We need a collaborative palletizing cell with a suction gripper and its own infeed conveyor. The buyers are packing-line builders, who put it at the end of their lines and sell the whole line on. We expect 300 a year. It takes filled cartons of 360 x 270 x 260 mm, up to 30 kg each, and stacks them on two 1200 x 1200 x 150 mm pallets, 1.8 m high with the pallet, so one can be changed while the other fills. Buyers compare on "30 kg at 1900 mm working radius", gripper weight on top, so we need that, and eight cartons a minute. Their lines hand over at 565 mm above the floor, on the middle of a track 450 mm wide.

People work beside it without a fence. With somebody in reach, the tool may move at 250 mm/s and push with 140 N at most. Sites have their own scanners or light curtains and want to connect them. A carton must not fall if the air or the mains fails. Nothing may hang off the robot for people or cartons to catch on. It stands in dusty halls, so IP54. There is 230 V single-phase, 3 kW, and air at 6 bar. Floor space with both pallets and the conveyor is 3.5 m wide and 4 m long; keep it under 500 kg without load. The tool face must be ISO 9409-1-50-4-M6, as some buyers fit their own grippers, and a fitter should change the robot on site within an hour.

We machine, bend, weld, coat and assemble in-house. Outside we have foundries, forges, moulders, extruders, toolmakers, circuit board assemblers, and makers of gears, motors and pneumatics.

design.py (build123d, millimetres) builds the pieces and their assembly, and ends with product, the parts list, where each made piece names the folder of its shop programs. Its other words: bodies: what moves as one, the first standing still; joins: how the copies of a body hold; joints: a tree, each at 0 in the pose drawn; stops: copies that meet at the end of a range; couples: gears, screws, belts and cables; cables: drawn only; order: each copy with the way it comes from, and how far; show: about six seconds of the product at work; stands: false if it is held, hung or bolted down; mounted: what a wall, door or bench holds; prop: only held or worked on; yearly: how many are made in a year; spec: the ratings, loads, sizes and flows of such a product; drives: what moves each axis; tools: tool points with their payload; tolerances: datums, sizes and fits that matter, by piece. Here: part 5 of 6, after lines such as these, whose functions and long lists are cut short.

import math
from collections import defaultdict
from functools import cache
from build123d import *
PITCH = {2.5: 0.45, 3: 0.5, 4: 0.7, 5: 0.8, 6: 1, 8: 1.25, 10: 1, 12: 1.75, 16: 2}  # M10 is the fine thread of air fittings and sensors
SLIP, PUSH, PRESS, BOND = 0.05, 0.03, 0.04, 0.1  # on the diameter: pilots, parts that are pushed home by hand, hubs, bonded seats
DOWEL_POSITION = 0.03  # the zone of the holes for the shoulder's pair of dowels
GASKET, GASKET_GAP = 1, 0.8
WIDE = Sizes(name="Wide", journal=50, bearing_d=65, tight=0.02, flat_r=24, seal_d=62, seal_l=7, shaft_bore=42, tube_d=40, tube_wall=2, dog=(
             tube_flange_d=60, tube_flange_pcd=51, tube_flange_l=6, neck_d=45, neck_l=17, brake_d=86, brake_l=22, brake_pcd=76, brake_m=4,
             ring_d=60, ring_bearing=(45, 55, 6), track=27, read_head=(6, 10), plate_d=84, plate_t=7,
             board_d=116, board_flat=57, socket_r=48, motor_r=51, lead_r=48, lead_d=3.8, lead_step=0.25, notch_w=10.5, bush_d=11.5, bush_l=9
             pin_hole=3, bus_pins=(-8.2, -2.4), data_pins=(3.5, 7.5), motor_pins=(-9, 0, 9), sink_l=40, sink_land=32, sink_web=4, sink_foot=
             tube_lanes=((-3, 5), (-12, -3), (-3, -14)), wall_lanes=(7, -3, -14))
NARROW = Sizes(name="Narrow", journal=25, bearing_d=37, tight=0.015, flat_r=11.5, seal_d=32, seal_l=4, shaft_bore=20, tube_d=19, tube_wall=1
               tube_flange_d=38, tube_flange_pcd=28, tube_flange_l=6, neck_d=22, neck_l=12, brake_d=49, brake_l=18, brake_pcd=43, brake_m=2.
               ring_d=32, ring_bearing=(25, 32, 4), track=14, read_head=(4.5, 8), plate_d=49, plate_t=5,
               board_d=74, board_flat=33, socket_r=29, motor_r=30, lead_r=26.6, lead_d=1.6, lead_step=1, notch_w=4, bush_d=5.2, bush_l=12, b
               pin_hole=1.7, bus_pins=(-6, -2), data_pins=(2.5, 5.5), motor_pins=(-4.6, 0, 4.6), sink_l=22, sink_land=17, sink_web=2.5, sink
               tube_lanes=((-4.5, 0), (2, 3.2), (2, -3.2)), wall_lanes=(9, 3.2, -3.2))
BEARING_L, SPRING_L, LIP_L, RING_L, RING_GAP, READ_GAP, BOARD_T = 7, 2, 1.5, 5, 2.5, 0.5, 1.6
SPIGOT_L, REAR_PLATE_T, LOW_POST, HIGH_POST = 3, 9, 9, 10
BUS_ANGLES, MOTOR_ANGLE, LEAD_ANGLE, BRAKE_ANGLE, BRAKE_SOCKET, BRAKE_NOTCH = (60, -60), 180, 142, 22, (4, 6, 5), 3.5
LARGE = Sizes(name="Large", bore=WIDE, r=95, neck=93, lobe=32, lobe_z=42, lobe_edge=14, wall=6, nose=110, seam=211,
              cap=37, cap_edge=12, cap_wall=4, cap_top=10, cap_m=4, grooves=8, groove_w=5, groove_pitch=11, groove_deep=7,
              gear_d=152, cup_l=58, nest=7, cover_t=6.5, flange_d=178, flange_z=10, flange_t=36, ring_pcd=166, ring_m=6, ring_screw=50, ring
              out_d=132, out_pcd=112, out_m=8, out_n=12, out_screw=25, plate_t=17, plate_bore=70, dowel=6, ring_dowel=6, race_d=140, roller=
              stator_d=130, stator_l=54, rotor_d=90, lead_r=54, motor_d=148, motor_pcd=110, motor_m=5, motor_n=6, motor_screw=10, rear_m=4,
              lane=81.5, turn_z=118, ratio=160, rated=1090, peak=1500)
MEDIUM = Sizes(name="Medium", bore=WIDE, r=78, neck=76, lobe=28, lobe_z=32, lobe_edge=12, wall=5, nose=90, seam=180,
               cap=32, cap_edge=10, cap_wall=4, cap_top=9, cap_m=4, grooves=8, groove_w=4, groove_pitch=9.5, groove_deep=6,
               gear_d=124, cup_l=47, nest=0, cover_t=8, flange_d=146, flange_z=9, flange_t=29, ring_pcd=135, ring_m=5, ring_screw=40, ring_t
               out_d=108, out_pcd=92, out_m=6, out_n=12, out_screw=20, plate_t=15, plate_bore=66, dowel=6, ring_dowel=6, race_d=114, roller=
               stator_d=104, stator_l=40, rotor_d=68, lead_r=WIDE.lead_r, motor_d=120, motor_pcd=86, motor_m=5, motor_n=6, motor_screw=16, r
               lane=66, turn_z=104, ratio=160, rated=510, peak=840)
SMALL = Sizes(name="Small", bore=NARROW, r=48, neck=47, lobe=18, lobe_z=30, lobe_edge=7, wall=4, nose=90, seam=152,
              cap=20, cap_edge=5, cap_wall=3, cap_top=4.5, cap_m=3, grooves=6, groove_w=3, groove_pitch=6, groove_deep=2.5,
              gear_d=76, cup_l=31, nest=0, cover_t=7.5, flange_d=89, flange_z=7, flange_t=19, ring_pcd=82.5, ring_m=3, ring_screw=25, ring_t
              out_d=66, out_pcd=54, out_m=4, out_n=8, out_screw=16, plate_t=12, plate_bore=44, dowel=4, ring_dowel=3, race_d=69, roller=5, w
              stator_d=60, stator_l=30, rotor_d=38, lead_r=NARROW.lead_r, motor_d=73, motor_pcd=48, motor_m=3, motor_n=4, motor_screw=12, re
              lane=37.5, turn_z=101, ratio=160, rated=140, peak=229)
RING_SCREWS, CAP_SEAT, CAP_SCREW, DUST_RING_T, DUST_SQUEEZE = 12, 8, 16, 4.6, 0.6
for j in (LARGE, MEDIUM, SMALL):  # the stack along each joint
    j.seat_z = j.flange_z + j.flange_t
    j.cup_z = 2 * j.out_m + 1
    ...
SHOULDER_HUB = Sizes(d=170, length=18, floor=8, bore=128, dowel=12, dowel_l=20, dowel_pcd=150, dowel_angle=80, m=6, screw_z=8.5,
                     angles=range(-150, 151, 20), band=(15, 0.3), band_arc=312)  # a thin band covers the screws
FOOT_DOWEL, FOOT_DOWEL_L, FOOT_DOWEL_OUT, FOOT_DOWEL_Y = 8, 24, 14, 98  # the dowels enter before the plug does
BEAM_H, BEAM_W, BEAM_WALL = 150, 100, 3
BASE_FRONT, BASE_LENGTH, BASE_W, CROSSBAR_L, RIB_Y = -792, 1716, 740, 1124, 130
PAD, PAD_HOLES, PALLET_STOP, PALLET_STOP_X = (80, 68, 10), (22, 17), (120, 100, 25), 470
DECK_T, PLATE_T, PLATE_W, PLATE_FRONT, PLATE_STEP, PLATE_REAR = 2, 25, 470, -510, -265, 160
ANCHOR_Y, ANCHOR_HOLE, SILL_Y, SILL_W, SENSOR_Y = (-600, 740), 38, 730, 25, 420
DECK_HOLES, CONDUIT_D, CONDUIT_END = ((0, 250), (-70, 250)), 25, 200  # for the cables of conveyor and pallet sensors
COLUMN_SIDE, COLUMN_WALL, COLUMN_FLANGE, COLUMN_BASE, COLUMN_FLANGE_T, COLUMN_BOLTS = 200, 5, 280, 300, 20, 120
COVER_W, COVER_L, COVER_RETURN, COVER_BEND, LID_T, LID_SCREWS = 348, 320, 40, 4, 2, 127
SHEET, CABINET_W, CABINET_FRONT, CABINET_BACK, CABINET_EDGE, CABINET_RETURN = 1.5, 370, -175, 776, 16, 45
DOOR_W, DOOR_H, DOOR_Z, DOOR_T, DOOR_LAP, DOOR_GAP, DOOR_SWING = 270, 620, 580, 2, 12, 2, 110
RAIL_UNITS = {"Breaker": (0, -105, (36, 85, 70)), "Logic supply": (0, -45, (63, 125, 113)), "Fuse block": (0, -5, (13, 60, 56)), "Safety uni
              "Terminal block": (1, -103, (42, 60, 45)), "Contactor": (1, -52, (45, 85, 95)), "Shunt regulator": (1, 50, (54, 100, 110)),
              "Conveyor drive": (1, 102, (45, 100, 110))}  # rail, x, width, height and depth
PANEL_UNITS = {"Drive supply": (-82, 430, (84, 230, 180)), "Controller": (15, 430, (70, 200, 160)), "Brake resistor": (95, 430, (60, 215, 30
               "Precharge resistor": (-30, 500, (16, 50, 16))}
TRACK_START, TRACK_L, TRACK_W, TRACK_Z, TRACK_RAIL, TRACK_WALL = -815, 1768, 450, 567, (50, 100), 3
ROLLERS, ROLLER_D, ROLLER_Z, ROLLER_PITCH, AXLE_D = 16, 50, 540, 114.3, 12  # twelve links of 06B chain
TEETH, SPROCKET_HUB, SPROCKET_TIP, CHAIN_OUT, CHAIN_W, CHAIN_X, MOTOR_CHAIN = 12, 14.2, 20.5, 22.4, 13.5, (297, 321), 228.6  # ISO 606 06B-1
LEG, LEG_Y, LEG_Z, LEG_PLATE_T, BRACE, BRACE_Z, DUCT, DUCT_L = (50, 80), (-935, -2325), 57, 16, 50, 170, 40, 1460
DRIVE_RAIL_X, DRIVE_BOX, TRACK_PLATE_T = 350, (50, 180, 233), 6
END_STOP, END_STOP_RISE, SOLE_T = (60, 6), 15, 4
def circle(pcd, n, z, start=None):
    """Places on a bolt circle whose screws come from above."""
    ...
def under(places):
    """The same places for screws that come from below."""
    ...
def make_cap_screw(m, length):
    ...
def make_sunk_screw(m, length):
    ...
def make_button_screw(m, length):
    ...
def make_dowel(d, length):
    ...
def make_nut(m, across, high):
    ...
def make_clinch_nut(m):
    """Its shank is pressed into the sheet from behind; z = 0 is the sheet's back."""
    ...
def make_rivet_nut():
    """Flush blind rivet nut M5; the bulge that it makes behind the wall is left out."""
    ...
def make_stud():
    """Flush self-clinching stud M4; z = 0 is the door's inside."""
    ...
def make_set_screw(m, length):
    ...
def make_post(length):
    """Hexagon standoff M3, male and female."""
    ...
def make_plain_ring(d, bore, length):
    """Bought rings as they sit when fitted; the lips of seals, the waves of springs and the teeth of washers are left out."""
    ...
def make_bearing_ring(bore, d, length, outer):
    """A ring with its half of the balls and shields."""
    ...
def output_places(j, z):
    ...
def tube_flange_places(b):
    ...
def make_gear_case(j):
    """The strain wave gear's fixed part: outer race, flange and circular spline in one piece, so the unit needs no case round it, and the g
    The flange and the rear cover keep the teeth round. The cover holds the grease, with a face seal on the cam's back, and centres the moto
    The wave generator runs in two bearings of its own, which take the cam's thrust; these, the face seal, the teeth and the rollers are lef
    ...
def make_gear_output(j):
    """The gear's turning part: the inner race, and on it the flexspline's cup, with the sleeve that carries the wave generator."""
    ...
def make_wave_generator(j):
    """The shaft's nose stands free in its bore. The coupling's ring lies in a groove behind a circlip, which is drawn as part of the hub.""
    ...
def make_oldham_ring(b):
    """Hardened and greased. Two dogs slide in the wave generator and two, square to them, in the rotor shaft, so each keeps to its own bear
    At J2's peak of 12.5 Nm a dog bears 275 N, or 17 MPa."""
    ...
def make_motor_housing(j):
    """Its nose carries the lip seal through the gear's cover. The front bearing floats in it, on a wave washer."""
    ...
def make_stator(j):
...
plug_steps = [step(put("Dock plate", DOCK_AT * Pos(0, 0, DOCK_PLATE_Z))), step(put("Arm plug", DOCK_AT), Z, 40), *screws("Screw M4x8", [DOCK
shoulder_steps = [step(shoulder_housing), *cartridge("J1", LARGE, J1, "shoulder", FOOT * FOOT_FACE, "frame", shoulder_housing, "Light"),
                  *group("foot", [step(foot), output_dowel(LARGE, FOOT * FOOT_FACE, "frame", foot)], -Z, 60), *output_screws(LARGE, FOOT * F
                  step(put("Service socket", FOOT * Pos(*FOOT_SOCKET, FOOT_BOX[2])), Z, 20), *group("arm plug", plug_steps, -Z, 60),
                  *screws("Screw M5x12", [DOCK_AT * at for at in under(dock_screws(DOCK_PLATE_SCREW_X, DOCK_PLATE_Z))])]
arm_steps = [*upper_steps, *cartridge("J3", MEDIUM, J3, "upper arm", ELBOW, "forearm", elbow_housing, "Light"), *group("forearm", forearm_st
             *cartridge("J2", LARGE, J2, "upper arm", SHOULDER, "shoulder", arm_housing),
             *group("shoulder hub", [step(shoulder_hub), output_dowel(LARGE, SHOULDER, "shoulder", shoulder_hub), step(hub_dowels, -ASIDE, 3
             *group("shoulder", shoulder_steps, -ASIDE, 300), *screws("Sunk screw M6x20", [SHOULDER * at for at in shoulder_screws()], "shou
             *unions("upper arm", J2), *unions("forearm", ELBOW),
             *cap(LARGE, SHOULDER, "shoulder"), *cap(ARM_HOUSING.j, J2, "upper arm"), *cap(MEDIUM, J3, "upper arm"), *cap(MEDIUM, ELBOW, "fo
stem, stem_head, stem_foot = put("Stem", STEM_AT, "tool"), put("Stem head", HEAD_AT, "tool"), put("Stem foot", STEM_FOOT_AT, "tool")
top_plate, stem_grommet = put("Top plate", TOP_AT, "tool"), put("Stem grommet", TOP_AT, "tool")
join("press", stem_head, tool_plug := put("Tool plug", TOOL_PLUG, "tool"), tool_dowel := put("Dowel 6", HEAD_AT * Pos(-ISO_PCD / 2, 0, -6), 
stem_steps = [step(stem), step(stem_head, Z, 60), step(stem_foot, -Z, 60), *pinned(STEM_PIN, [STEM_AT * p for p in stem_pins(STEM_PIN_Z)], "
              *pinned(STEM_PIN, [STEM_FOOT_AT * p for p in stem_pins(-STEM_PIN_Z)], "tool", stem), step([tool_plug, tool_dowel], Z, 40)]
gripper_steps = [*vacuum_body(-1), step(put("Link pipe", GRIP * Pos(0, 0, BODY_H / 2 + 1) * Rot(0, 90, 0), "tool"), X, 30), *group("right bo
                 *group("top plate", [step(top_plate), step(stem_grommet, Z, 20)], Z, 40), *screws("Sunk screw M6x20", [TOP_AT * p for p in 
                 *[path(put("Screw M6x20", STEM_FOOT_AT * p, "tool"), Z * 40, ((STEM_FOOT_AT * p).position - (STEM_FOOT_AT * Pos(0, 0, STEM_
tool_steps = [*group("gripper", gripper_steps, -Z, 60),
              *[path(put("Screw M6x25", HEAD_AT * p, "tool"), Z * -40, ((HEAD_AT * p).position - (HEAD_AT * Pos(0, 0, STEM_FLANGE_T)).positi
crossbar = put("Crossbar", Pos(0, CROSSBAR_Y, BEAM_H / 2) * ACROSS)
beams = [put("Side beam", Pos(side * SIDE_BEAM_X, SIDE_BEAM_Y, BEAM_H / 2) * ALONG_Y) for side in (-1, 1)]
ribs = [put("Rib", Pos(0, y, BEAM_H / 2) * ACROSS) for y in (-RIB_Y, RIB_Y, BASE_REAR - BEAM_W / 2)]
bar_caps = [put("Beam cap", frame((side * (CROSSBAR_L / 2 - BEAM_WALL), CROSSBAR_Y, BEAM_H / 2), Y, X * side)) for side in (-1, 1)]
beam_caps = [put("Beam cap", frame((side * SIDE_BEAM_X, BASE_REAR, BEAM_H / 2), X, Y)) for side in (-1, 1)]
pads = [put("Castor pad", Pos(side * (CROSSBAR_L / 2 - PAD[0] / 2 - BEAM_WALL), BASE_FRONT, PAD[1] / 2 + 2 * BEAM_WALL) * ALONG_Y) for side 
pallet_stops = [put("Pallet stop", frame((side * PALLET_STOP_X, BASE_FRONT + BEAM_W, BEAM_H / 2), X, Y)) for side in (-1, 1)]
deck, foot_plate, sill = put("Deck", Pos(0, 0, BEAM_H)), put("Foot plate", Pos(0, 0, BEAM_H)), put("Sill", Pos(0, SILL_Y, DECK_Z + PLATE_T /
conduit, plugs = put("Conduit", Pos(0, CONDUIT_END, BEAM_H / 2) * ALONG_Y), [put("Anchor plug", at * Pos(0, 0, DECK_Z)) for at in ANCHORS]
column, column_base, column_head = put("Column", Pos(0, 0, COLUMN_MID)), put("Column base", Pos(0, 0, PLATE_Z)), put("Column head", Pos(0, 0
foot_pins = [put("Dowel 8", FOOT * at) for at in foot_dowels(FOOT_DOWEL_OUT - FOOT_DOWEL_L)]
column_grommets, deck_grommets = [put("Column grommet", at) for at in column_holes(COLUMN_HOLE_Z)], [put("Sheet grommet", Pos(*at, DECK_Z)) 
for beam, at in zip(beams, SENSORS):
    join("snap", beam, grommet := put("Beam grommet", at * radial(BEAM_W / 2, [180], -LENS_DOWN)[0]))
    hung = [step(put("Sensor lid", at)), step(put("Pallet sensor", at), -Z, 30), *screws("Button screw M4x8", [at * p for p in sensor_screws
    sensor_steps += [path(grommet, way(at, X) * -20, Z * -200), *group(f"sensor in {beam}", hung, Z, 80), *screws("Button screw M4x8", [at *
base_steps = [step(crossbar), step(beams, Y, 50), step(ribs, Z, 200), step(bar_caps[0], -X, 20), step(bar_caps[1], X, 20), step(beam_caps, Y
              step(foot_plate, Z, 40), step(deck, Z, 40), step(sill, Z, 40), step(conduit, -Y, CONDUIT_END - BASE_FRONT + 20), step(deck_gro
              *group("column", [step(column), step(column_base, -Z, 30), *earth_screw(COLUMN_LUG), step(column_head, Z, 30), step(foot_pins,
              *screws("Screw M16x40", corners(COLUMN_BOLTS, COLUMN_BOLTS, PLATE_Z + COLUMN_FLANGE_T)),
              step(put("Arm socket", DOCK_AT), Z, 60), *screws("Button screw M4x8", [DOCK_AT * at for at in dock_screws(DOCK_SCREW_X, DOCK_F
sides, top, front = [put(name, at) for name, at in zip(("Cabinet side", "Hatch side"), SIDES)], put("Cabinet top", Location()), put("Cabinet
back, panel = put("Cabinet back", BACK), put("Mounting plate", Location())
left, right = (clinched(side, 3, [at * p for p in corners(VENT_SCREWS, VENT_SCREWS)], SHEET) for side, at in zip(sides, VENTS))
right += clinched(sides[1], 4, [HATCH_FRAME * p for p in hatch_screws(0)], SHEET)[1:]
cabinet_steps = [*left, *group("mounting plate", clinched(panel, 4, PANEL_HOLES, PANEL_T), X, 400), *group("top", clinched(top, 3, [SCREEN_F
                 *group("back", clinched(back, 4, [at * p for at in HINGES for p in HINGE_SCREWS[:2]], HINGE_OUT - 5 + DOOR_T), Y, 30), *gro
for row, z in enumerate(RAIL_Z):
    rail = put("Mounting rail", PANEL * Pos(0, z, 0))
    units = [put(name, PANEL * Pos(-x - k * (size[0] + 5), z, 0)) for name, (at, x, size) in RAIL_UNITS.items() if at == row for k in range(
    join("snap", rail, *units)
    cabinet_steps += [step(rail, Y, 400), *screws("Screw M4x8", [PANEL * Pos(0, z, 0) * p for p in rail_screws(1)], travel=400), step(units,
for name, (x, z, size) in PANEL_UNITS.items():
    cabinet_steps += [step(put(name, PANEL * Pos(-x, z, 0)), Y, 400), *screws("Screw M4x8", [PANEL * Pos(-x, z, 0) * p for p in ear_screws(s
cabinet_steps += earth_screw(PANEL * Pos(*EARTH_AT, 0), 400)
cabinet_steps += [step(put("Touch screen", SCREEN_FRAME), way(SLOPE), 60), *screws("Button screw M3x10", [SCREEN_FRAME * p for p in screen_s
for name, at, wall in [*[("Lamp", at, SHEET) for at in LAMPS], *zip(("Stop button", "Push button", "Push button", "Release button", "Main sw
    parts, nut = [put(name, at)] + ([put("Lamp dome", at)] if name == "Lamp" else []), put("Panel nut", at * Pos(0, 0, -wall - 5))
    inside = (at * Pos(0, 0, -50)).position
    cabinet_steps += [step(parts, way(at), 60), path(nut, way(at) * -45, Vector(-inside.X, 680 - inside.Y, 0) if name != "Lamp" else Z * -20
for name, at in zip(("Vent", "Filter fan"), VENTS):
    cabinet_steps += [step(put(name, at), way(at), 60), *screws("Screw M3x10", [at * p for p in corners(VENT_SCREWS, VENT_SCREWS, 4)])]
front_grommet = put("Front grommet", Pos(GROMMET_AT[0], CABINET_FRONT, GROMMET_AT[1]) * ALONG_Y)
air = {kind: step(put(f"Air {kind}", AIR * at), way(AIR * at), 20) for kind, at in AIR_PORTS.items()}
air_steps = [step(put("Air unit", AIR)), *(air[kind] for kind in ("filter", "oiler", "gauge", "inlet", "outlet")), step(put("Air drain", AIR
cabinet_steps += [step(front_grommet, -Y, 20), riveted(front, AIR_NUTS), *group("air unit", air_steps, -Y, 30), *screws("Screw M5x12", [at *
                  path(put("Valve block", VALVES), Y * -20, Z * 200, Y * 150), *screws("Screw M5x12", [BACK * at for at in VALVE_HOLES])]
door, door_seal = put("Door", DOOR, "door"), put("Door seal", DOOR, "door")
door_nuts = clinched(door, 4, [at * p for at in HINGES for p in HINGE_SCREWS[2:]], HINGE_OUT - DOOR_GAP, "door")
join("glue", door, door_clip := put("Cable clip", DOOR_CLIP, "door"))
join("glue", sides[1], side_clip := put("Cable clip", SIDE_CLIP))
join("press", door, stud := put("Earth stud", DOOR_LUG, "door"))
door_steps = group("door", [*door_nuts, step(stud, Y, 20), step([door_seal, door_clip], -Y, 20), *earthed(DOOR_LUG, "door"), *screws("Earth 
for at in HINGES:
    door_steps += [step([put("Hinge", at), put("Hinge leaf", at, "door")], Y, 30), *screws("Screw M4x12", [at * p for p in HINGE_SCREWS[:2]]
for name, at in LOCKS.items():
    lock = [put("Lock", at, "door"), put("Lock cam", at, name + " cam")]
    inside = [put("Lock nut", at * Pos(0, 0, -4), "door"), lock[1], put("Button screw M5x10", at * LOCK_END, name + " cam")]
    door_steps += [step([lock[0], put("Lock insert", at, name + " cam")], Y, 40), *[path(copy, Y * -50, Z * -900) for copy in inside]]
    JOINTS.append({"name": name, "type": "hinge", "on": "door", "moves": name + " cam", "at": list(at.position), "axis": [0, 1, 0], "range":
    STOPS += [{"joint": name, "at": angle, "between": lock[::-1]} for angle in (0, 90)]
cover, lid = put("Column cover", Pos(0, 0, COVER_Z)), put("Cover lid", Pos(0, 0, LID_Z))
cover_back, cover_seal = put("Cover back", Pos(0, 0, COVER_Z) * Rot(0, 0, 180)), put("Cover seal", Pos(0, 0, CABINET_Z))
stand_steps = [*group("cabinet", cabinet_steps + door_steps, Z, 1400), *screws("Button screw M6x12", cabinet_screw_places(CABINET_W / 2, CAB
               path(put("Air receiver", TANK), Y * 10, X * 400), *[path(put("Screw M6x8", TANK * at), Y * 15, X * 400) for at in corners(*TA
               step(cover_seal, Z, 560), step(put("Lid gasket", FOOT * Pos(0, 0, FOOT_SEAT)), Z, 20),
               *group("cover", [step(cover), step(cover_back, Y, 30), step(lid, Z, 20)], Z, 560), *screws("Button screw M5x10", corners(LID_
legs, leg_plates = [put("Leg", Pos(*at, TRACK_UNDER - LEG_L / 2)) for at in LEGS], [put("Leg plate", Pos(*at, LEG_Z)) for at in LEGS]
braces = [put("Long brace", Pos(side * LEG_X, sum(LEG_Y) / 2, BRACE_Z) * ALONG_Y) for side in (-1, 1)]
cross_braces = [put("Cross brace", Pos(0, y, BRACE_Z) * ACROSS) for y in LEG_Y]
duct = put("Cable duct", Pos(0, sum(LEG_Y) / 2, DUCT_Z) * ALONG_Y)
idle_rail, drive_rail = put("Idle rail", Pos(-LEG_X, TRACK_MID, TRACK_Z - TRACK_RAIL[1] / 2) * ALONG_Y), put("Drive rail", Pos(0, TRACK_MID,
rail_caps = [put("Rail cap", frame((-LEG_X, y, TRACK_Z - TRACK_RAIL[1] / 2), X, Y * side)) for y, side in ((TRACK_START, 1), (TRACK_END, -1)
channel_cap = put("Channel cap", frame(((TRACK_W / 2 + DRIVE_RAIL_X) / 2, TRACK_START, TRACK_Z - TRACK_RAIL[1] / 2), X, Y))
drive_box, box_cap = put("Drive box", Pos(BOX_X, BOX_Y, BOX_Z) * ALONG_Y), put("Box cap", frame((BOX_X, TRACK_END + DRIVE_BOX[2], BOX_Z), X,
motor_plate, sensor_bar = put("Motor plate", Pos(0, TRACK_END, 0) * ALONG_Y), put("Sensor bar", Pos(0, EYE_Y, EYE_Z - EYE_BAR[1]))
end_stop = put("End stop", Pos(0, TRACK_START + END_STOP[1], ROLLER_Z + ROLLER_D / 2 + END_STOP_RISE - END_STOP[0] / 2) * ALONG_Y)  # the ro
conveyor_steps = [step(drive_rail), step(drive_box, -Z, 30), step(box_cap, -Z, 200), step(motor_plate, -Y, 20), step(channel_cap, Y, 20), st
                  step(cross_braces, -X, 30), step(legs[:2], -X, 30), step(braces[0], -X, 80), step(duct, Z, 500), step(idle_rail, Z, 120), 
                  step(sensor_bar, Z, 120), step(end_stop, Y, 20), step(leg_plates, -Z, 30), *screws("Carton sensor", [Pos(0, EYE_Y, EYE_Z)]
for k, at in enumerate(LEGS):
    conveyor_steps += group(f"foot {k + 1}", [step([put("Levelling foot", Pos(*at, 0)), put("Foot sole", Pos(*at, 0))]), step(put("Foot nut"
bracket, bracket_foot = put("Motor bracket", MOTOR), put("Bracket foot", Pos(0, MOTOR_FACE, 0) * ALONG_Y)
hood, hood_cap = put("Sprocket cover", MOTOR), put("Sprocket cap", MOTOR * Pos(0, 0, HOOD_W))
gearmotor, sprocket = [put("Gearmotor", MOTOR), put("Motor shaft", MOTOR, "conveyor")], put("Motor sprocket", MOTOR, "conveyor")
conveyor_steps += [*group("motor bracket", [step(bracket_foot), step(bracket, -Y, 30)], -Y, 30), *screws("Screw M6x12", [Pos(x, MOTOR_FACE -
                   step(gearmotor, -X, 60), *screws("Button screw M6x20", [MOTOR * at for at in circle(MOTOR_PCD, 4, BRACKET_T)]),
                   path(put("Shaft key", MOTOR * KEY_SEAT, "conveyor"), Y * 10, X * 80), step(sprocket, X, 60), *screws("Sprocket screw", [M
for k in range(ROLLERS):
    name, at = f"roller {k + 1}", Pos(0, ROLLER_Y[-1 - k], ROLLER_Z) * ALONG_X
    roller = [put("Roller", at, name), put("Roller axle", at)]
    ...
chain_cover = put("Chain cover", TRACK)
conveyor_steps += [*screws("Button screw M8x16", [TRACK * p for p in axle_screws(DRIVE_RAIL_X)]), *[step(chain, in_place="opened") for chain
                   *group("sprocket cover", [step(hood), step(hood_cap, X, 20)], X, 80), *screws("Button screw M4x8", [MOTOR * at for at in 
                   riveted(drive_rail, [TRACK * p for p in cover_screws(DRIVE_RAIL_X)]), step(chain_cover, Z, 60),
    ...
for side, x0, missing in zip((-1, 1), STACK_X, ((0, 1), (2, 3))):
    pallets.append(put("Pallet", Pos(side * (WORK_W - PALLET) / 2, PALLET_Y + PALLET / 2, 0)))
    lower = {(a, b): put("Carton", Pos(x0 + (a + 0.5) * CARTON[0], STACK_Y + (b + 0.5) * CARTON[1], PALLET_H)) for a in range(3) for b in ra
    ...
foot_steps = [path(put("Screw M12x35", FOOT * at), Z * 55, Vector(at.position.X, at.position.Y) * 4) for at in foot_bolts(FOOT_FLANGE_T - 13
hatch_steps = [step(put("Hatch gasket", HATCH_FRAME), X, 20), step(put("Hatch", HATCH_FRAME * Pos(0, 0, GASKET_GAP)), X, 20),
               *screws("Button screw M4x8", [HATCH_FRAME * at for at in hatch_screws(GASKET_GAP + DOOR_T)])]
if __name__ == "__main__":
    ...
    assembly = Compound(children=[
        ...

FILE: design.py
        *[at * make_tool_flange() for at in PLACES["Tool flange"]],  # Tool flange
        *[at * make_cap(LARGE) for at in PLACES["Large cap"]],  # Large cap
        *[at * make_cap_gasket(LARGE) for at in PLACES["Large gasket"]],  # Large gasket
        *[at * make_motor_housing(LARGE) for at in PLACES["Large motor housing"]],  # Large motor housing
        *[at * make_rear_plate(LARGE) for at in PLACES["Large rear plate"]],  # Large rear plate
        *[at * make_rotor_shaft(LARGE) for at in PLACES["Large rotor shaft"]],  # Large rotor shaft
        *[at * make_cable_tube(LARGE) for at in PLACES["Large cable tube"]],  # Large cable tube
        *[at * make_gear_case(LARGE) for at in PLACES["Large gear case"]],  # Large gear case
        *[at * make_gear_output(LARGE) for at in PLACES["Large gear output"]],  # Large gear output
        *[at * make_wave_generator(LARGE) for at in PLACES["Large wave generator"]],  # Large wave generator
        *[at * make_oldham_ring(WIDE) for at in PLACES["Large Oldham ring"]],  # Large Oldham ring
        *[at * make_stator(LARGE) for at in PLACES["Large stator"]],  # Large stator
        *[at * make_rotor(LARGE) for at in PLACES["Large rotor"]],  # Large rotor
        *[at * make_plain_ring(LARGE.flange_d + 0.4 + 2 * DUST_SQUEEZE, LARGE.gear_d + 4, DUST_RING_T) for at in PLACES["Large dust ring"]],  # Large dust ring
        *[at * make_cap(MEDIUM) for at in PLACES["Medium cap"]],  # Medium cap
        *[at * make_cap_gasket(MEDIUM) for at in PLACES["Medium gasket"]],  # Medium gasket
        *[at * make_motor_housing(MEDIUM) for at in PLACES["Medium motor housing"]],  # Medium motor housing
        *[at * make_rear_plate(MEDIUM) for at in PLACES["Medium rear plate"]],  # Medium rear plate
        *[at * make_rotor_shaft(MEDIUM) for at in PLACES["Medium rotor shaft"]],  # Medium rotor shaft
        *[at * make_cable_tube(MEDIUM) for at in PLACES["Medium cable tube"]],  # Medium cable tube
        *[at * make_gear_case(MEDIUM) for at in PLACES["Medium gear case"]],  # Medium gear case
        *[at * make_gear_output(MEDIUM) for at in PLACES["Medium gear output"]],  # Medium gear output
        *[at * make_wave_generator(MEDIUM) for at in PLACES["Medium wave generator"]],  # Medium wave generator
        *[at * make_oldham_ring(WIDE) for at in PLACES["Medium Oldham ring"]],  # Medium Oldham ring
        *[at * make_stator(MEDIUM) for at in PLACES["Medium stator"]],  # Medium stator
        *[at * make_rotor(MEDIUM) for at in PLACES["Medium rotor"]],  # Medium rotor
        *[at * make_plain_ring(MEDIUM.flange_d + 0.4 + 2 * DUST_SQUEEZE, MEDIUM.gear_d + 4, DUST_RING_T) for at in PLACES["Medium dust ring"]],  # Medium dust ring
        *[at * make_cap(SMALL) for at in PLACES["Small cap"]],  # Small cap
        *[at * make_cap_gasket(SMALL) for at in PLACES["Small gasket"]],  # Small gasket
        *[at * make_motor_housing(SMALL) for at in PLACES["Small motor housing"]],  # Small motor housing
        *[at * make_rear_plate(SMALL) for at in PLACES["Small rear plate"]],  # Small rear plate
        *[at * make_rotor_shaft(SMALL) for at in PLACES["Small rotor shaft"]],  # Small rotor shaft
        *[at * make_cable_tube(SMALL) for at in PLACES["Small cable tube"]],  # Small cable tube
        *[at * make_gear_case(SMALL) for at in PLACES["Small gear case"]],  # Small gear case
        *[at * make_gear_output(SMALL) for at in PLACES["Small gear output"]],  # Small gear output
        *[at * make_wave_generator(SMALL) for at in PLACES["Small wave generator"]],  # Small wave generator
        *[at * make_oldham_ring(NARROW) for at in PLACES["Small Oldham ring"]],  # Small Oldham ring
        *[at * make_stator(SMALL) for at in PLACES["Small stator"]],  # Small stator
        *[at * make_rotor(SMALL) for at in PLACES["Small rotor"]],  # Small rotor
        *[at * make_plain_ring(SMALL.flange_d + 0.4 + 2 * DUST_SQUEEZE, SMALL.gear_d + 4, DUST_RING_T) for at in PLACES["Small dust ring"]],  # Small dust ring
        *[at * make_tube_flange(WIDE) for at in PLACES["Wide tube flange"]],  # Wide tube flange
        *[at * make_cable_plate(WIDE) for at in PLACES["Wide cable plate"]],  # Wide cable plate
        *[at * make_drive_board(WIDE) for at in PLACES["Wide drive board"]],  # Wide drive board
        *[at * make_bearing_ring(WIDE.journal, WIDE.bearing_d, BEARING_L, True) for at in PLACES["Wide outer ring"]],  # Wide outer ring
        *[at * make_bearing_ring(WIDE.journal, WIDE.bearing_d, BEARING_L, False) for at in PLACES["Wide inner ring"]],  # Wide inner ring
        *[at * make_plain_ring(WIDE.seal_d + 0.1, WIDE.journal, WIDE.seal_l) for at in PLACES["Wide lip seal"]],  # Wide lip seal
        *[at * make_plain_ring(WIDE.bush_d + PRESS, 2.4 * WIDE.lead_d, WIDE.bush_l) for at in PLACES["Wide lead bush"]],  # Wide lead bush
        *[at * make_plain_ring(WIDE.bearing_d - 0.4, WIDE.bearing_d - 5.5, SPRING_L) for at in PLACES["Wide wave spring"]],  # Wide wave spring
        *[at * make_brake_body(WIDE) for at in PLACES["Wide brake"]],  # Wide brake
        *[at * make_brake_disc(WIDE) for at in PLACES["Wide brake disc"]],  # Wide brake disc
        *[at * make_brake_body(WIDE) for at in PLACES["Light brake"]],  # Light brake
        *[at * make_brake_disc(WIDE) for at in PLACES["Light brake disc"]],  # Light brake disc
        *[at * make_motor_encoder(WIDE) for at in PLACES["Wide motor encoder"]],  # Wide motor encoder
        *[at * make_output_encoder(WIDE) for at in PLACES["Wide output encoder"]],  # Wide output encoder
        *[at * make_bearing_ring(*WIDE.ring_bearing, True) for at in PLACES["Wide encoder outer ring"]],  # Wide encoder outer ring
        *[at * make_bearing_ring(*WIDE.ring_bearing, False) for at in PLACES["Wide encoder inner ring"]],  # Wide encoder inner ring
        *[at * make_read_head(WIDE) for at in PLACES["Wide read head"]],  # Wide read head
        *[at * make_heat_bridge(WIDE) for at in PLACES["Wide heat bridge"]],  # Wide heat bridge
        *[at * make_heat_pad(WIDE) for at in PLACES["Wide heat pad"]],  # Wide heat pad
        *[at * make_socket(WIDE.bus_socket, WIDE.bus_pins, WIDE.pin_hole) for at in PLACES["Wide bus socket"]],  # Wide bus socket
        *[at * make_socket(WIDE.motor_socket, WIDE.motor_pins, WIDE.pin_hole) for at in PLACES["Wide motor socket"]],  # Wide motor socket
        *[at * make_tube_flange(NARROW) for at in PLACES["Narrow tube flange"]],  # Narrow tube flange
        *[at * make_cable_plate(NARROW) for at in PLACES["Narrow cable plate"]],  # Narrow cable plate
        *[at * make_drive_board(NARROW) for at in PLACES["Narrow drive board"]],  # Narrow drive board
        *[at * make_bearing_ring(NARROW.journal, NARROW.bearing_d, BEARING_L, True) for at in PLACES["Narrow outer ring"]],  # Narrow outer ring
        *[at * make_bearing_ring(NARROW.journal, NARROW.bearing_d, BEARING_L, False) for at in PLACES["Narrow inner ring"]],  # Narrow inner ring
        *[at * make_plain_ring(NARROW.seal_d + 0.1, NARROW.journal, NARROW.seal_l) for at in PLACES["Narrow lip seal"]],  # Narrow lip seal
        *[at * make_plain_ring(NARROW.bush_d + PRESS, 2.4 * NARROW.lead_d, NARROW.bush_l) for at in PLACES["Narrow lead bush"]],  # Narrow lead bush
        *[at * make_plain_ring(NARROW.bearing_d - 0.4, NARROW.bearing_d - 5.5, SPRING_L) for at in PLACES["Narrow wave spring"]],  # Narrow wave spring
        *[at * make_brake_body(NARROW) for at in PLACES["Narrow brake"]],  # Narrow brake
        *[at * make_brake_disc(NARROW) for at in PLACES["Narrow brake disc"]],  # Narrow brake disc
        *[at * make_motor_encoder(NARROW) for at in PLACES["Narrow motor encoder"]],  # Narrow motor encoder
        *[at * make_output_encoder(NARROW) for at in PLACES["Narrow output encoder"]],  # Narrow output encoder
        *[at * make_bearing_ring(*NARROW.ring_bearing, True) for at in PLACES["Narrow encoder outer ring"]],  # Narrow encoder outer ring
        *[at * make_bearing_ring(*NARROW.ring_bearing, False) for at in PLACES["Narrow encoder inner ring"]],  # Narrow encoder inner ring
        *[at * make_read_head(NARROW) for at in PLACES["Narrow read head"]],  # Narrow read head
        *[at * make_heat_bridge(NARROW) for at in PLACES["Narrow heat bridge"]],  # Narrow heat bridge
        *[at * make_heat_pad(NARROW) for at in PLACES["Narrow heat pad"]],  # Narrow heat pad
        *[at * make_socket(NARROW.bus_socket, NARROW.bus_pins, NARROW.pin_hole) for at in PLACES["Narrow bus socket"]],  # Narrow bus socket
        *[at * make_socket(NARROW.motor_socket, NARROW.motor_pins, NARROW.pin_hole) for at in PLACES["Narrow motor socket"]],  # Narrow motor socket
        *[at * make_set_screw(3, 6) for at in PLACES["Set screw"]],  # Set screw
        *[at * make_set_screw(3, 4) for at in PLACES["Short set screw"]],  # Short set screw
        *[at * make_socket(BRAKE_SOCKET) for at in PLACES["Brake socket"]],  # Brake socket
        *[at * make_post(LOW_POST) for at in PLACES["Low standoff"]],  # Low standoff
        *[at * make_post(HIGH_POST) for at in PLACES["High standoff"]],  # High standoff
        *[at * make_panel_socket() for at in PLACES["Service socket"]],  # Service socket
        *[at * make_dock_plate() for at in PLACES["Dock plate"]],  # Dock plate

        *[at * make_dock(True) for at in PLACES["Arm plug"]],  # Arm plug
        *[at * make_dock(False) for at in PLACES["Arm socket"]],  # Arm socket
        *[at * make_hose_union() for at in PLACES["Hose union"]],  # Hose union
        *[at * make_tool_socket() for at in PLACES["Tool socket"]],  # Tool socket
        *[at * make_tool_plug() for at in PLACES["Tool plug"]],  # Tool plug
        *[at * make_stem_head() for at in PLACES["Stem head"]],  # Stem head
        *[at * make_stem() for at in PLACES["Stem"]],  # Stem
        *[at * make_stem_foot() for at in PLACES["Stem foot"]],  # Stem foot
        *[at * make_top_plate() for at in PLACES["Top plate"]],  # Top plate
        *[at * make_vacuum_body() for at in PLACES["Vacuum body"]],  # Vacuum body
        *[at * make_end_plate(True) for at in PLACES["Front end plate"]],  # Front end plate
        *[at * make_end_plate(False) for at in PLACES["Rear end plate"]],  # Rear end plate
        *[at * make_end_gasket() for at in PLACES["End gasket"]],  # End gasket
        *[at * make_cup() for at in PLACES["Cup"]],  # Cup
        *[at * make_ejector() for at in PLACES["Ejector"]],  # Ejector
        *[at * make_stem_grommet() for at in PLACES["Stem grommet"]],  # Stem grommet
        *[at * make_link_pipe() for at in PLACES["Link pipe"]],  # Link pipe
        *[at * make_port_plug() for at in PLACES["Port plug"]],  # Port plug
        *[at * make_air_elbow() for at in PLACES["Air elbow"]],  # Air elbow
        *[at * make_slot_unit("Vacuum switch") for at in PLACES["Vacuum switch"]],  # Vacuum switch
        *[at * make_slot_unit("Grip sensor") for at in PLACES["Grip sensor"]],  # Grip sensor
        *[at * make_slot_unit("Release valve") for at in PLACES["Release valve"]],  # Release valve
        *[at * make_cross_beam(CROSSBAR_L - 2 * BEAM_WALL) for at in PLACES["Crossbar"]],  # Crossbar
        *[at * make_side_beam() for at in PLACES["Side beam"]],  # Side beam
        *[at * make_cross_beam(BASE_W - 2 * BEAM_W) for at in PLACES["Rib"]],  # Rib
        *[at * make_flat(BEAM_W, BEAM_H, BEAM_WALL, 2 * BEAM_WALL) for at in PLACES["Beam cap"]],  # Beam cap
        *[at * make_castor_pad() for at in PLACES["Castor pad"]],  # Castor pad
        *[at * make_flat(*PALLET_STOP, 12) for at in PLACES["Pallet stop"]],  # Pallet stop
        *[at * make_deck() for at in PLACES["Deck"]],  # Deck
        *[at * make_foot_plate() for at in PLACES["Foot plate"]],  # Foot plate
        *[at * make_sill() for at in PLACES["Sill"]],  # Sill
        *[at * make_column() for at in PLACES["Column"]],  # Column
        *[at * make_column_base() for at in PLACES["Column base"]],  # Column base
        *[at * make_column_head() for at in PLACES["Column head"]],  # Column head
        *[at * make_column_cover(COVER_L - COVER_RETURN) for at in PLACES["Column cover"]],  # Column cover
        *[at * make_column_cover(COVER_RETURN) for at in PLACES["Cover back"]],  # Cover back
        *[at * make_cover_lid(COVER_W, COVER_L, LID_T) for at in PLACES["Cover lid"]],  # Cover lid
        *[at * make_cover_lid(COLUMN_FLANGE - 6, COLUMN_FLANGE - 6, GASKET) for at in PLACES["Lid gasket"]],  # Lid gasket
        *[at * make_cover_seal() for at in PLACES["Cover seal"]],  # Cover seal
        *[at * make_plain_ring(CONDUIT_D - 0.2, CONDUIT_D - 3, CONDUIT_END - BASE_FRONT + 2) for at in PLACES["Conduit"]],  # Conduit
        *[at * make_grommet(DECK_T + BEAM_WALL, ANCHOR_HOLE, True) for at in PLACES["Anchor plug"]],  # Anchor plug
        *[at * make_rivet_nut() for at in PLACES["Rivet nut"]],  # Rivet nut
        *[at * make_cable_clip() for at in PLACES["Cable clip"]],  # Cable clip
        *[at * make_stud() for at in PLACES["Earth stud"]],  # Earth stud
        *[at * make_nut(4, 7, 3.2) for at in PLACES["Earth nut"]],  # Earth nut
        *[at * make_cabinet_side(False) for at in PLACES["Cabinet side"]],  # Cabinet side
        *[at * make_cabinet_side(True) for at in PLACES["Hatch side"]],  # Hatch side
        *[at * make_hatch(DOOR_T) for at in PLACES["Hatch"]],  # Hatch
        *[at * make_hatch(GASKET, True) for at in PLACES["Hatch gasket"]],  # Hatch gasket
        *[at * make_cabinet_top() for at in PLACES["Cabinet top"]],  # Cabinet top
        *[at * make_cabinet_front() for at in PLACES["Cabinet front"]],  # Cabinet front
        *[at * make_cabinet_back() for at in PLACES["Cabinet back"]],  # Cabinet back
        *[at * make_door() for at in PLACES["Door"]],  # Door
        *[at * make_panel() for at in PLACES["Mounting plate"]],  # Mounting plate
        *[at * make_door_seal() for at in PLACES["Door seal"]],  # Door seal
        *[at * make_hinge_leaf(True) for at in PLACES["Hinge"]],  # Hinge
        *[at * make_hinge_leaf(False) for at in PLACES["Hinge leaf"]],  # Hinge leaf
        *[at * make_lock() for at in PLACES["Lock"]],  # Lock
        *[at * make_lock_insert() for at in PLACES["Lock insert"]],  # Lock insert
        *[at * make_lock_cam() for at in PLACES["Lock cam"]],  # Lock cam
        *[at * make_nut(22, 27, 4) for at in PLACES["Lock nut"]],  # Lock nut
        *[at * make_rail() for at in PLACES["Mounting rail"]],  # Mounting rail
        *[at * make_rail_unit(RAIL_UNITS["Breaker"][2]) for at in PLACES["Breaker"]],  # Breaker
        *[at * make_rail_unit(RAIL_UNITS["Logic supply"][2]) for at in PLACES["Logic supply"]],  # Logic supply
        *[at * make_rail_unit(RAIL_UNITS["Fuse block"][2]) for at in PLACES["Fuse block"]],  # Fuse block
        *[at * make_rail_unit(RAIL_UNITS["Safety unit"][2]) for at in PLACES["Safety unit"]],  # Safety unit
        *[at * make_rail_unit(RAIL_UNITS["Terminal block"][2]) for at in PLACES["Terminal block"]],  # Terminal block
        *[at * make_rail_unit(RAIL_UNITS["Contactor"][2]) for at in PLACES["Contactor"]],  # Contactor
        *[at * make_rail_unit(RAIL_UNITS["Shunt regulator"][2]) for at in PLACES["Shunt regulator"]],  # Shunt regulator
        *[at * make_rail_unit(RAIL_UNITS["Conveyor drive"][2]) for at in PLACES["Conveyor drive"]],  # Conveyor drive
        *[at * make_panel_unit(PANEL_UNITS["Drive supply"][2]) for at in PLACES["Drive supply"]],  # Drive supply
        *[at * make_panel_unit(PANEL_UNITS["Controller"][2]) for at in PLACES["Controller"]],  # Controller
        *[at * make_panel_unit(PANEL_UNITS["Brake resistor"][2]) for at in PLACES["Brake resistor"]],  # Brake resistor
        *[at * make_panel_unit(PANEL_UNITS["Precharge resistor"][2]) for at in PLACES["Precharge resistor"]],  # Precharge resistor
        *[at * make_clinch_nut(3) for at in PLACES["Clinch nut M3"]],  # Clinch nut M3
        *[at * make_clinch_nut(4) for at in PLACES["Clinch nut M4"]],  # Clinch nut M4
        *[at * make_plain_ring(7.8, 4.3, 0.6) for at in PLACES["Toothed washer"]],  # Toothed washer
        *[at * make_earth_lug() for at in PLACES["Earth lug"]],  # Earth lug
        *[at * make_vent(False) for at in PLACES["Vent"]],  # Vent
        *[at * make_vent(True) for at in PLACES["Filter fan"]],  # Filter fan
        *[at * make_screen() for at in PLACES["Touch screen"]],  # Touch screen
        *[at * make_device("stop") for at in PLACES["Stop button"]],  # Stop button
        *[at * make_device("button") for at in PLACES["Push button"]],  # Push button
        *[at * make_device("button") for at in PLACES["Release button"]],  # Release button
        *[at * make_device("socket") for at in PLACES["Guard socket"]],  # Guard socket
        *[at * make_device("switch") for at in PLACES["Main switch"]],  # Main switch
        *[at * make_device("lamp") for at in PLACES["Lamp"]],  # Lamp
        *[at * make_device("gland") for at in PLACES["Gland"]],  # Gland
        *[at * make_lamp_dome() for at in PLACES["Lamp dome"]],  # Lamp dome
        *[at * make_nut(22, 27, 5) for at in PLACES["Panel nut"]],  # Panel nut
        *[at * make_grommet(COLUMN_WALL) for at in PLACES["Column grommet"]],  # Column grommet
        *[at * make_grommet(DECK_T) for at in PLACES["Sheet grommet"]],  # Sheet grommet
        *[at * make_grommet(SHEET, blind=True) for at in PLACES["Front grommet"]],  # Front grommet
        *[at * make_air_unit() for at in PLACES["Air unit"]],  # Air unit
        *[at * make_air_part("filter") for at in PLACES["Air filter"]],  # Air filter
        *[at * make_air_part("oiler") for at in PLACES["Air oiler"]],  # Air oiler
        *[at * make_air_part("knob") for at in PLACES["Air knob"]],  # Air knob
        *[at * make_air_part("drain") for at in PLACES["Air drain"]],  # Air drain
        *[at * make_air_part("dome") for at in PLACES["Air dome"]],  # Air dome
        *[at * make_air_part("gauge") for at in PLACES["Air gauge"]],  # Air gauge
        *[at * make_air_part("inlet") for at in PLACES["Air inlet"]],  # Air inlet
        *[at * make_air_part("outlet") for at in PLACES["Air outlet"]],  # Air outlet
        *[at * make_valve_block() for at in PLACES["Valve block"]],  # Valve block
        *[at * make_tank() for at in PLACES["Air receiver"]],  # Air receiver
        *[at * make_pallet_sensor() for at in PLACES["Pallet sensor"]],  # Pallet sensor
        *[at * make_sensor_lid() for at in PLACES["Sensor lid"]],  # Sensor lid
        *[at * make_grommet(BEAM_WALL) for at in PLACES["Beam grommet"]],  # Beam grommet
        *[at * make_tube(*LEG, TRACK_WALL, LEG_L) for at in PLACES["Leg"]],  # Leg
        *[at * make_leg_plate() for at in PLACES["Leg plate"]],  # Leg plate
        *[at * make_tube(BRACE, BRACE, 2, LEG_Y[0] - LEG_Y[1] - LEG[1]) for at in PLACES["Long brace"]],  # Long brace
        *[at * make_tube(BRACE, BRACE, 2, TRACK_W) for at in PLACES["Cross brace"]],  # Cross brace
        *[at * make_tube(DUCT, DUCT, 2, DUCT_L) for at in PLACES["Cable duct"]],  # Cable duct
        *[at * make_idle_rail() for at in PLACES["Idle rail"]],  # Idle rail
        *[at * make_sensor_bar() for at in PLACES["Sensor bar"]],  # Sensor bar
        *[at * make_drive_rail() for at in PLACES["Drive rail"]],  # Drive rail
        *[at * make_drive_box() for at in PLACES["Drive box"]],  # Drive box
        *[at * make_motor_plate() for at in PLACES["Motor plate"]],  # Motor plate
        *[at * make_chain_cover() for at in PLACES["Chain cover"]],  # Chain cover
        *[at * make_flat(*TRACK_RAIL, TRACK_WALL, 2 * TRACK_WALL) for at in PLACES["Rail cap"]],  # Rail cap
        *[at * make_flat(DRIVE_RAIL_X - TRACK_W / 2, TRACK_RAIL[1], TRACK_WALL, 2 * TRACK_WALL) for at in PLACES["Channel cap"]],  # Channel cap
        *[at * make_flat(*DRIVE_BOX[:2], TRACK_WALL, 2 * TRACK_WALL) for at in PLACES["Box cap"]],  # Box cap
        *[at * make_flat(TRACK_W, *END_STOP, 2) for at in PLACES["End stop"]],  # End stop
        *[at * make_guide() for at in PLACES["Guide"]],  # Guide
        *[at * make_levelling_foot() for at in PLACES["Levelling foot"]],  # Levelling foot
        *[at * make_plain_ring(88, 0, SOLE_T) for at in PLACES["Foot sole"]],  # Foot sole
        *[at * make_nut(16, 24, 8) for at in PLACES["Foot nut"]],  # Foot nut
        *[at * make_roller() for at in PLACES["Roller"]],  # Roller
        *[at * make_axle() for at in PLACES["Roller axle"]],  # Roller axle
        *[at * make_chain(ROLLER_PITCH) for at in PLACES["Chain"]],  # Chain
        *[at * make_chain(MOTOR_CHAIN) for at in PLACES["Motor chain"]],  # Motor chain
        *[at * make_gearmotor() for at in PLACES["Gearmotor"]],  # Gearmotor
        *[at * make_motor_shaft() for at in PLACES["Motor shaft"]],  # Motor shaft
        *[at * make_shaft_key() for at in PLACES["Shaft key"]],  # Shaft key
        *[at * make_motor_sprocket() for at in PLACES["Motor sprocket"]],  # Motor sprocket
        *[at * make_set_screw(5, 6) for at in PLACES["Sprocket screw"]],  # Sprocket screw
        *[at * make_motor_bracket() for at in PLACES["Motor bracket"]],  # Motor bracket
        *[at * make_bracket_foot() for at in PLACES["Bracket foot"]],  # Bracket foot
        *[at * make_sprocket_cover() for at in PLACES["Sprocket cover"]],  # Sprocket cover

        *[at * make_sprocket_cap() for at in PLACES["Sprocket cap"]],  # Sprocket cap
        *[at * make_carton_sensor() for at in PLACES["Carton sensor"]],  # Carton sensor
        *[at * make_pallet() for at in PLACES["Pallet"]],  # Pallet
        *[at * make_carton() for at in PLACES["Carton"]],  # Carton
        *[at * make_cap_screw(6, 20) for at in PLACES["Screw M6x20"]],  # Screw M6x20
        *[at * make_cap_screw(8, 25) for at in PLACES["Screw M8x25"]],  # Screw M8x25
        *[at * make_dowel(4, 8) for at in PLACES["Dowel 4"]],  # Dowel 4
        *[at * make_cap_screw(3, 10) for at in PLACES["Screw M3x10"]],  # Screw M3x10
        *[at * make_cap_screw(3, 16) for at in PLACES["Screw M3x16"]],  # Screw M3x16
        *[at * make_cap_screw(2.5, 25) for at in PLACES["Screw M2.5x25"]],  # Screw M2.5x25
        *[at * make_sunk_screw(3, 12) for at in PLACES["Sunk screw M3x12"]],  # Sunk screw M3x12
        *[at * make_cap_screw(3, 12) for at in PLACES["Screw M3x12"]],  # Screw M3x12
        *[at * make_cap_screw(6, 8) for at in PLACES["Screw M6x8"]],  # Screw M6x8
        *[at * make_button_screw(4, 8) for at in PLACES["Button screw M4x8"]],  # Button screw M4x8
        *[at * make_dowel(3, 6) for at in PLACES["Dowel 3"]],  # Dowel 3
        *[at * make_dowel(FOOT_DOWEL, FOOT_DOWEL_L) for at in PLACES["Dowel 8"]],  # Dowel 8
        *[at * make_dowel(SHOULDER_HUB.dowel, SHOULDER_HUB.dowel_l) for at in PLACES["Dowel 12"]],  # Dowel 12
        *[at * make_cap_screw(4, 16) for at in PLACES["Screw M4x16"]],  # Screw M4x16
        *[at * make_sunk_screw(5, 16) for at in PLACES["Sunk screw M5x16"]],  # Sunk screw M5x16
        *[at * make_dowel(6, 12) for at in PLACES["Dowel 6"]],  # Dowel 6
        *[at * make_sunk_screw(5, 10) for at in PLACES["Sunk screw M5x10"]],  # Sunk screw M5x10
        *[at * make_cap_screw(4, 30) for at in PLACES["Screw M4x30"]],  # Screw M4x30
        *[at * make_cap_screw(3, 25) for at in PLACES["Screw M3x25"]],  # Screw M3x25
        *[at * make_cap_screw(5, 40) for at in PLACES["Screw M5x40"]],  # Screw M5x40
        *[at * make_cap_screw(6, 50) for at in PLACES["Screw M6x50"]],  # Screw M6x50
        *[at * make_cap_screw(6, 12) for at in PLACES["Screw M6x12"]],  # Screw M6x12
        *[at * make_button_screw(6, 20) for at in PLACES["Button screw M6x20"]],  # Button screw M6x20
        *[at * make_sunk_screw(4, 20) for at in PLACES["Sunk screw M4x20"]],  # Sunk screw M4x20
        *[at * make_sunk_screw(6, 20) for at in PLACES["Sunk screw M6x20"]],  # Sunk screw M6x20
        *[at * make_cap_screw(6, 25) for at in PLACES["Screw M6x25"]],  # Screw M6x25
        *[at * make_cap_screw(4, 8) for at in PLACES["Screw M4x8"]],  # Screw M4x8
        *[at * make_cap_screw(16, 40) for at in PLACES["Screw M16x40"]],  # Screw M16x40
        *[at * make_button_screw(3, 10) for at in PLACES["Button screw M3x10"]],  # Button screw M3x10
        *[at * make_cap_screw(5, 12) for at in PLACES["Screw M5x12"]],  # Screw M5x12
        *[at * make_cap_screw(4, 12) for at in PLACES["Screw M4x12"]],  # Screw M4x12
        *[at * make_button_screw(6, 12) for at in PLACES["Button screw M6x12"]],  # Button screw M6x12
        *[at * make_button_screw(5, 10) for at in PLACES["Button screw M5x10"]],  # Button screw M5x10
        *[at * make_button_screw(8, 16) for at in PLACES["Button screw M8x16"]],  # Button screw M8x16
        *[at * make_cap_screw(12, 35) for at in PLACES["Screw M12x35"]],  # Screw M12x35
    ])


def male(m, z0, z1, pitch=None):
    return [{"male": True, "d": m, "pitch": pitch or PITCH[m], "from": [0, 0, z0], "to": [0, 0, z1]}]


def female(m, places, depth, pitch=None):
    return [{"male": False, "d": m, "pitch": pitch or PITCH[m], "from": list(at.position), "to": list((at * Pos(0, 0, -depth)).position)} for at in places]


def output_threads(j):
    return female(j.out_m, under(output_places(j, -SPIGOT_L)), 2 * j.out_m + 2) + female(3, [at * Pos(0, 0, -j.bore.tube_flange_l) for at in tube_flange_places(j.bore)], 7)


def hub_tolerances(r, z):
    """The two reamed dowel holes, placed from the face on which hub and housing meet (A) and from the pilot (B)."""
    hub = SHOULDER_HUB
    return {"datums": [[0, hub.dowel_pcd / 2 + 5, hub.length], [0, r, 3]],
            "features": [{"at": list(at.position), "size": "H7", "position": DOWEL_POSITION} for at in shoulder_dowels(hub.length + z)]}


CAST, ALU, STEEL, PANELS = "aluminium A356", "aluminium 6061-T6", "mild steel S235", "steel DC01"
SILVER, BRIGHT, BLACK, WHITE = "#dededf paint", "aluminium", "#232323 paint", "#ececec paint"

product = {
    "name": "Five-axis collaborative palletizing cell",
    "yearly": 300,
    "pieces": {
        "Shoulder housing": {"folder": "shoulder_housing", "material": CAST, "finish": SILVER},
        "Arm housing": {"folder": "arm_housing", "material": CAST, "finish": SILVER},
        "Elbow housing": {"folder": "elbow_housing", "material": CAST, "finish": SILVER},
        "Forearm housing": {"folder": "forearm_housing", "material": CAST, "finish": SILVER},
        "Wrist housing": {"folder": "wrist_housing", "material": CAST, "finish": SILVER},
        "Link housing": {"folder": "link_housing", "material": CAST, "finish": SILVER},
        "Foot": {"folder": "foot", "material": CAST, "finish": BLACK},
        "Shoulder collar": {"folder": "shoulder_collar", "material": ALU, "finish": SILVER},
        "Elbow collar": {"folder": "elbow_collar", "material": ALU, "finish": SILVER},
        "Forearm collar": {"folder": "forearm_collar", "material": ALU, "finish": SILVER},
        "Wrist collar": {"folder": "wrist_collar", "material": ALU, "finish": SILVER},
        "Upper arm tube": {"folder": "upper_arm_tube", "material": ALU, "finish": BLACK},
        "Forearm tube": {"folder": "forearm_tube", "material": ALU, "finish": BLACK},
        "Shoulder hub": {"folder": "shoulder_hub", "material": ALU, "finish": BRIGHT},
        "Shoulder band": {"bought": "self-adhesive silicone band 15 x 0.3, cut to length", "finish": SILVER, "grams": 3, "material": "silicone"},
        "Wrist hub": {"folder": "wrist_hub", "material": ALU, "finish": BRIGHT},
        "Tool flange": {"folder": "tool_flange", "material": ALU, "finish": BRIGHT},
        "Large cap": {"folder": "large_cap", "material": CAST, "finish": SILVER},
        "Large gasket": {"folder": "large_gasket", "material": "rubber NBR", "finish": "grey rubber"},
        "Large motor housing": {"folder": "large_motor_housing", "material": ALU, "finish": BRIGHT},
        "Large rear plate": {"folder": "large_rear_plate", "material": ALU, "finish": BRIGHT},
        "Large rotor shaft": {"folder": "large_rotor_shaft", "material": "alloy steel 42CrMo4", "finish": "blackened steel"},
        "Large cable tube": {"folder": "large_cable_tube", "material": "stainless steel 304"},
        "Large gear case": {"bought": "sealed hollow-shaft strain wave reducer size 50, 160:1, full-length high-torque cup, with crossed roller bearing and Oldham coupling, built to order", "finish": "steel", "grams": 4470, "material": "steel", "threads": female(LARGE.motor_m, circle(LARGE.motor_pcd, LARGE.motor_n, LARGE.gear_l), LARGE.cover_t)},
        "Large gear output": {"bought": "sealed hollow-shaft strain wave reducer size 50, 160:1, full-length high-torque cup, with crossed roller bearing and Oldham coupling, built to order", "finish": "steel", "grams": 2890, "material": "steel", "threads": output_threads(LARGE)},
        "Large wave generator": {"bought": "sealed hollow-shaft strain wave reducer size 50, 160:1, full-length high-torque cup, with crossed roller bearing and Oldham coupling, built to order", "finish": "steel", "grams": 860, "material": "steel"},
        "Large Oldham ring": {"bought": "sealed hollow-shaft strain wave reducer size 50, 160:1, full-length high-torque cup, with crossed roller bearing and Oldham coupling, built to order", "finish": "steel", "grams": 26, "material": "steel"},
        "Large stator": {"bought": "frameless servo motor 48 V, 9.2 Nm at 52 A, 3000 rpm", "finish": "copper", "grams": 2040, "material": "steel"},
        "Large rotor": {"bought": "frameless servo motor 48 V, 9.2 Nm at 52 A, 3000 rpm", "finish": "steel", "grams": 950, "material": "steel"},
        "Large dust ring": {"bought": "axial dust seal NBR 178", "finish": "grey rubber", "grams": 26, "material": "rubber NBR"},
        "Medium cap": {"folder": "medium_cap", "material": CAST, "finish": SILVER},
        "Medium gasket": {"folder": "medium_gasket", "material": "rubber NBR", "finish": "grey rubber"},
        "Medium motor housing": {"folder": "medium_motor_housing", "material": ALU, "finish": BRIGHT},
        "Medium rear plate": {"folder": "medium_rear_plate", "material": ALU, "finish": BRIGHT},
        "Medium rotor shaft": {"folder": "medium_rotor_shaft", "material": "alloy steel 42CrMo4", "finish": "blackened steel"},
        "Medium cable tube": {"folder": "medium_cable_tube", "material": "stainless steel 304"},
        "Medium gear case": {"bought": "sealed hollow-shaft strain wave reducer size 40, 160:1, full-length high-torque cup, with crossed roller bearing and Oldham coupling, built to order", "finish": "steel", "grams": 2630, "material": "steel", "threads": female(MEDIUM.motor_m, circle(MEDIUM.motor_pcd, MEDIUM.motor_n, MEDIUM.gear_l), MEDIUM.cover_t)},
        "Medium gear output": {"bought": "sealed hollow-shaft strain wave reducer size 40, 160:1, full-length high-torque cup, with crossed roller bearing and Oldham coupling, built to order", "finish": "steel", "grams": 1490, "material": "steel", "threads": output_threads(MEDIUM)},
        "Medium wave generator": {"bought": "sealed hollow-shaft strain wave reducer size 40, 160:1, full-length high-torque cup, with crossed roller bearing and Oldham coupling, built to order", "finish": "steel", "grams": 480, "material": "steel"},
        "Medium Oldham ring": {"bought": "sealed hollow-shaft strain wave reducer size 40, 160:1, full-length high-torque cup, with crossed roller bearing and Oldham coupling, built to order", "finish": "steel", "grams": 26, "material": "steel"},
        "Medium stator": {"bought": "frameless servo motor 48 V, 4.3 Nm at 29 A, 3500 rpm", "finish": "copper", "grams": 1150, "material": "steel"},
        "Medium rotor": {"bought": "frameless servo motor 48 V, 4.3 Nm at 29 A, 3500 rpm", "finish": "steel", "grams": 280, "material": "steel"},
        "Medium dust ring": {"bought": "axial dust seal NBR 146", "finish": "grey rubber", "grams": 18, "material": "rubber NBR"},
        "Small cap": {"folder": "small_cap", "material": ALU, "finish": SILVER},
        "Small gasket": {"folder": "small_gasket", "material": "rubber NBR", "finish": "grey rubber"},
        "Small motor housing": {"folder": "small_motor_housing", "material": ALU, "finish": BRIGHT},
        "Small rear plate": {"folder": "small_rear_plate", "material": ALU, "finish": BRIGHT},
        "Small rotor shaft": {"folder": "small_rotor_shaft", "material": "alloy steel 42CrMo4", "finish": "blackened steel"},
        "Small cable tube": {"folder": "small_cable_tube", "material": "stainless steel 304"},
        "Small gear case": {"bought": "sealed hollow-shaft strain wave reducer size 25, 160:1, full-length high-torque cup, with crossed roller bearing and Oldham coupling, built to order", "finish": "steel", "grams": 720, "material": "steel", "threads": female(SMALL.motor_m, circle(SMALL.motor_pcd, SMALL.motor_n, SMALL.gear_l), SMALL.cover_t)},
        "Small gear output": {"bought": "sealed hollow-shaft strain wave reducer size 25, 160:1, full-length high-torque cup, with crossed roller bearing and Oldham coupling, built to order", "finish": "steel", "grams": 390, "material": "steel", "threads": output_threads(SMALL)},
        "Small wave generator": {"bought": "sealed hollow-shaft strain wave reducer size 25, 160:1, full-length high-torque cup, with crossed roller bearing and Oldham coupling, built to order", "finish": "steel", "grams": 130, "material": "steel"},
        "Small Oldham ring": {"bought": "sealed hollow-shaft strain wave reducer size 25, 160:1, full-length high-torque cup, with crossed roller bearing and Oldham coupling, built to order", "finish": "steel", "grams": 8, "material": "steel"},
        "Small stator": {"bought": "frameless servo motor 48 V, 1.2 Nm at 11 A, 4800 rpm", "finish": "copper", "grams": 290, "material": "steel"},
        "Small rotor": {"bought": "frameless servo motor 48 V, 1.2 Nm at 11 A, 4800 rpm", "finish": "steel", "grams": 75, "material": "steel"},
        "Small dust ring": {"bought": "axial dust seal NBR 89", "finish": "grey rubber", "grams": 5, "material": "rubber NBR"},
        "Wide tube flange": {"folder": "wide_tube_flange", "material": ALU, "finish": BRIGHT},
        "Wide cable plate": {"folder": "wide_cable_plate", "material": ALU, "finish": BRIGHT},
        "Wide drive board": {"folder": "wide_drive_board", "material": "FR4", "finish": "green"},
        "Wide outer ring": {"bought": "ball bearing 6810-2Z, 50 x 65 x 7", "finish": "steel", "grams": 30, "material": "steel"},
        "Wide inner ring": {"bought": "ball bearing 6810-2Z, 50 x 65 x 7", "finish": "steel", "grams": 22, "material": "steel"},
        "Wide lip seal": {"bought": "radial shaft seal FKM 50 x 62 x 7", "finish": "brown rubber", "grams": 11, "material": "rubber FKM"},
        "Wide lead bush": {"bought": "insulating cable bush 11.5 x 9", "finish": "white plastic", "grams": 0.8, "material": "PTFE"},
        "Wide wave spring": {"bought": "bearing preload wave washer 6810, free height 3.5", "finish": "steel", "grams": 5, "material": "spring steel"},
        "Wide brake": {"bought": "spring-applied holding brake 48 V, 10 Nm", "finish": "blackened steel", "grams": 620, "material": "steel", "threads": female(3, circle(WIDE.brake_pcd, 3, WIDE.brake_l, 0), 8)},
        "Wide brake disc": {"bought": "spring-applied holding brake 48 V, 10 Nm", "finish": "steel", "grams": 90, "material": "steel"},
        "Light brake": {"bought": "spring-applied holding brake 48 V, 5 Nm", "finish": "blackened steel", "grams": 620, "material": "steel", "threads": female(3, circle(WIDE.brake_pcd, 3, WIDE.brake_l, 0), 8)},
        "Light brake disc": {"bought": "spring-applied holding brake 48 V, 5 Nm", "finish": "steel", "grams": 90, "material": "steel"},
        "Wide motor encoder": {"bought": "absolute encoder ring 60, two multipole magnetic tracks on a steel back", "finish": "dark grey plastic", "grams": 22, "material": "steel", "threads": female(3, encoder_screw_place(WIDE.ring_d / 2), (WIDE.ring_d - WIDE.journal) / 2 + 1)},
        "Wide output encoder": {"bought": "absolute encoder ring 60, two multipole magnetic tracks on a steel hub", "finish": "dark grey plastic", "grams": 85, "material": "steel", "threads": female(3, encoder_screw_place(WIDE.ring_d / 2), (WIDE.ring_d - WIDE.tube_d) / 2)},
        "Wide encoder outer ring": {"bought": "ball bearing 6709-2RS, 45 x 55 x 6", "finish": "steel", "grams": 16, "material": "steel"},
        "Wide encoder inner ring": {"bought": "ball bearing 6709-2RS, 45 x 55 x 6", "finish": "steel", "grams": 11, "material": "steel"},
        "Wide read head": {"bought": "read head for the absolute encoder ring 60, 20 bit, SSI, 3.3 V, surface mount", "finish": "black plastic", "grams": 0.5},
        "Wide heat bridge": {"folder": "wide_heat_bridge", "material": "aluminium 6063-T6", "finish": BRIGHT},
        "Wide heat pad": {"bought": "insulating thermal gap pad 16 x 40 x 2.5, 5 W/mK, self-adhesive", "finish": "grey rubber", "grams": 5, "material": "silicone"},
        "Wide bus socket": {"bought": "keyed power and bus connector 2+4, 60 A", "finish": "yellow plastic", "grams": 7},
        "Wide motor socket": {"bought": "keyed motor connector 3 poles, 80 A", "finish": "yellow plastic", "grams": 5},
        "Narrow tube flange": {"folder": "narrow_tube_flange", "material": ALU, "finish": BRIGHT},
        "Narrow cable plate": {"folder": "narrow_cable_plate", "material": ALU, "finish": BRIGHT},
        "Narrow drive board": {"folder": "narrow_drive_board", "material": "FR4", "finish": "green"},
        "Narrow outer ring": {"bought": "ball bearing 6805-2Z, 25 x 37 x 7", "finish": "steel", "grams": 13, "material": "steel"},
        "Narrow inner ring": {"bought": "ball bearing 6805-2Z, 25 x 37 x 7", "finish": "steel", "grams": 9, "material": "steel"},
        "Narrow lip seal": {"bought": "radial shaft seal FKM 25 x 32 x 4", "finish": "brown rubber", "grams": 4, "material": "rubber FKM"},
        "Narrow lead bush": {"bought": "insulating cable bush 5.2 x 12", "finish": "white plastic", "grams": 0.2, "material": "PTFE"},
        "Narrow wave spring": {"bought": "bearing preload wave washer 6805, free height 3.5", "finish": "steel", "grams": 2, "material": "spring steel"},
        "Narrow brake": {"bought": "spring-applied holding brake 48 V, 1.8 Nm", "finish": "blackened steel", "grams": 170, "material": "steel", "threads": female(3, circle(NARROW.brake_pcd, 3, NARROW.brake_l, 0), 8)},
        "Narrow brake disc": {"bought": "spring-applied holding brake 48 V, 1.8 Nm", "finish": "steel", "grams": 22, "material": "steel"},

        "Narrow motor encoder": {"bought": "absolute encoder ring 32, two multipole magnetic tracks on a steel back", "finish": "dark grey plastic", "grams": 9, "material": "steel", "threads": female(3, encoder_screw_place(NARROW.ring_d / 2), (NARROW.ring_d - NARROW.journal) / 2 + 1)},
        "Narrow output encoder": {"bought": "absolute encoder ring 32, two multipole magnetic tracks on a steel hub", "finish": "dark grey plastic", "grams": 32, "material": "steel", "threads": female(3, encoder_screw_place(NARROW.ring_d / 2), (NARROW.ring_d - NARROW.tube_d) / 2)},
        "Narrow encoder outer ring": {"bought": "ball bearing 6705-2RS, 25 x 32 x 4", "finish": "steel", "grams": 4, "material": "steel"},
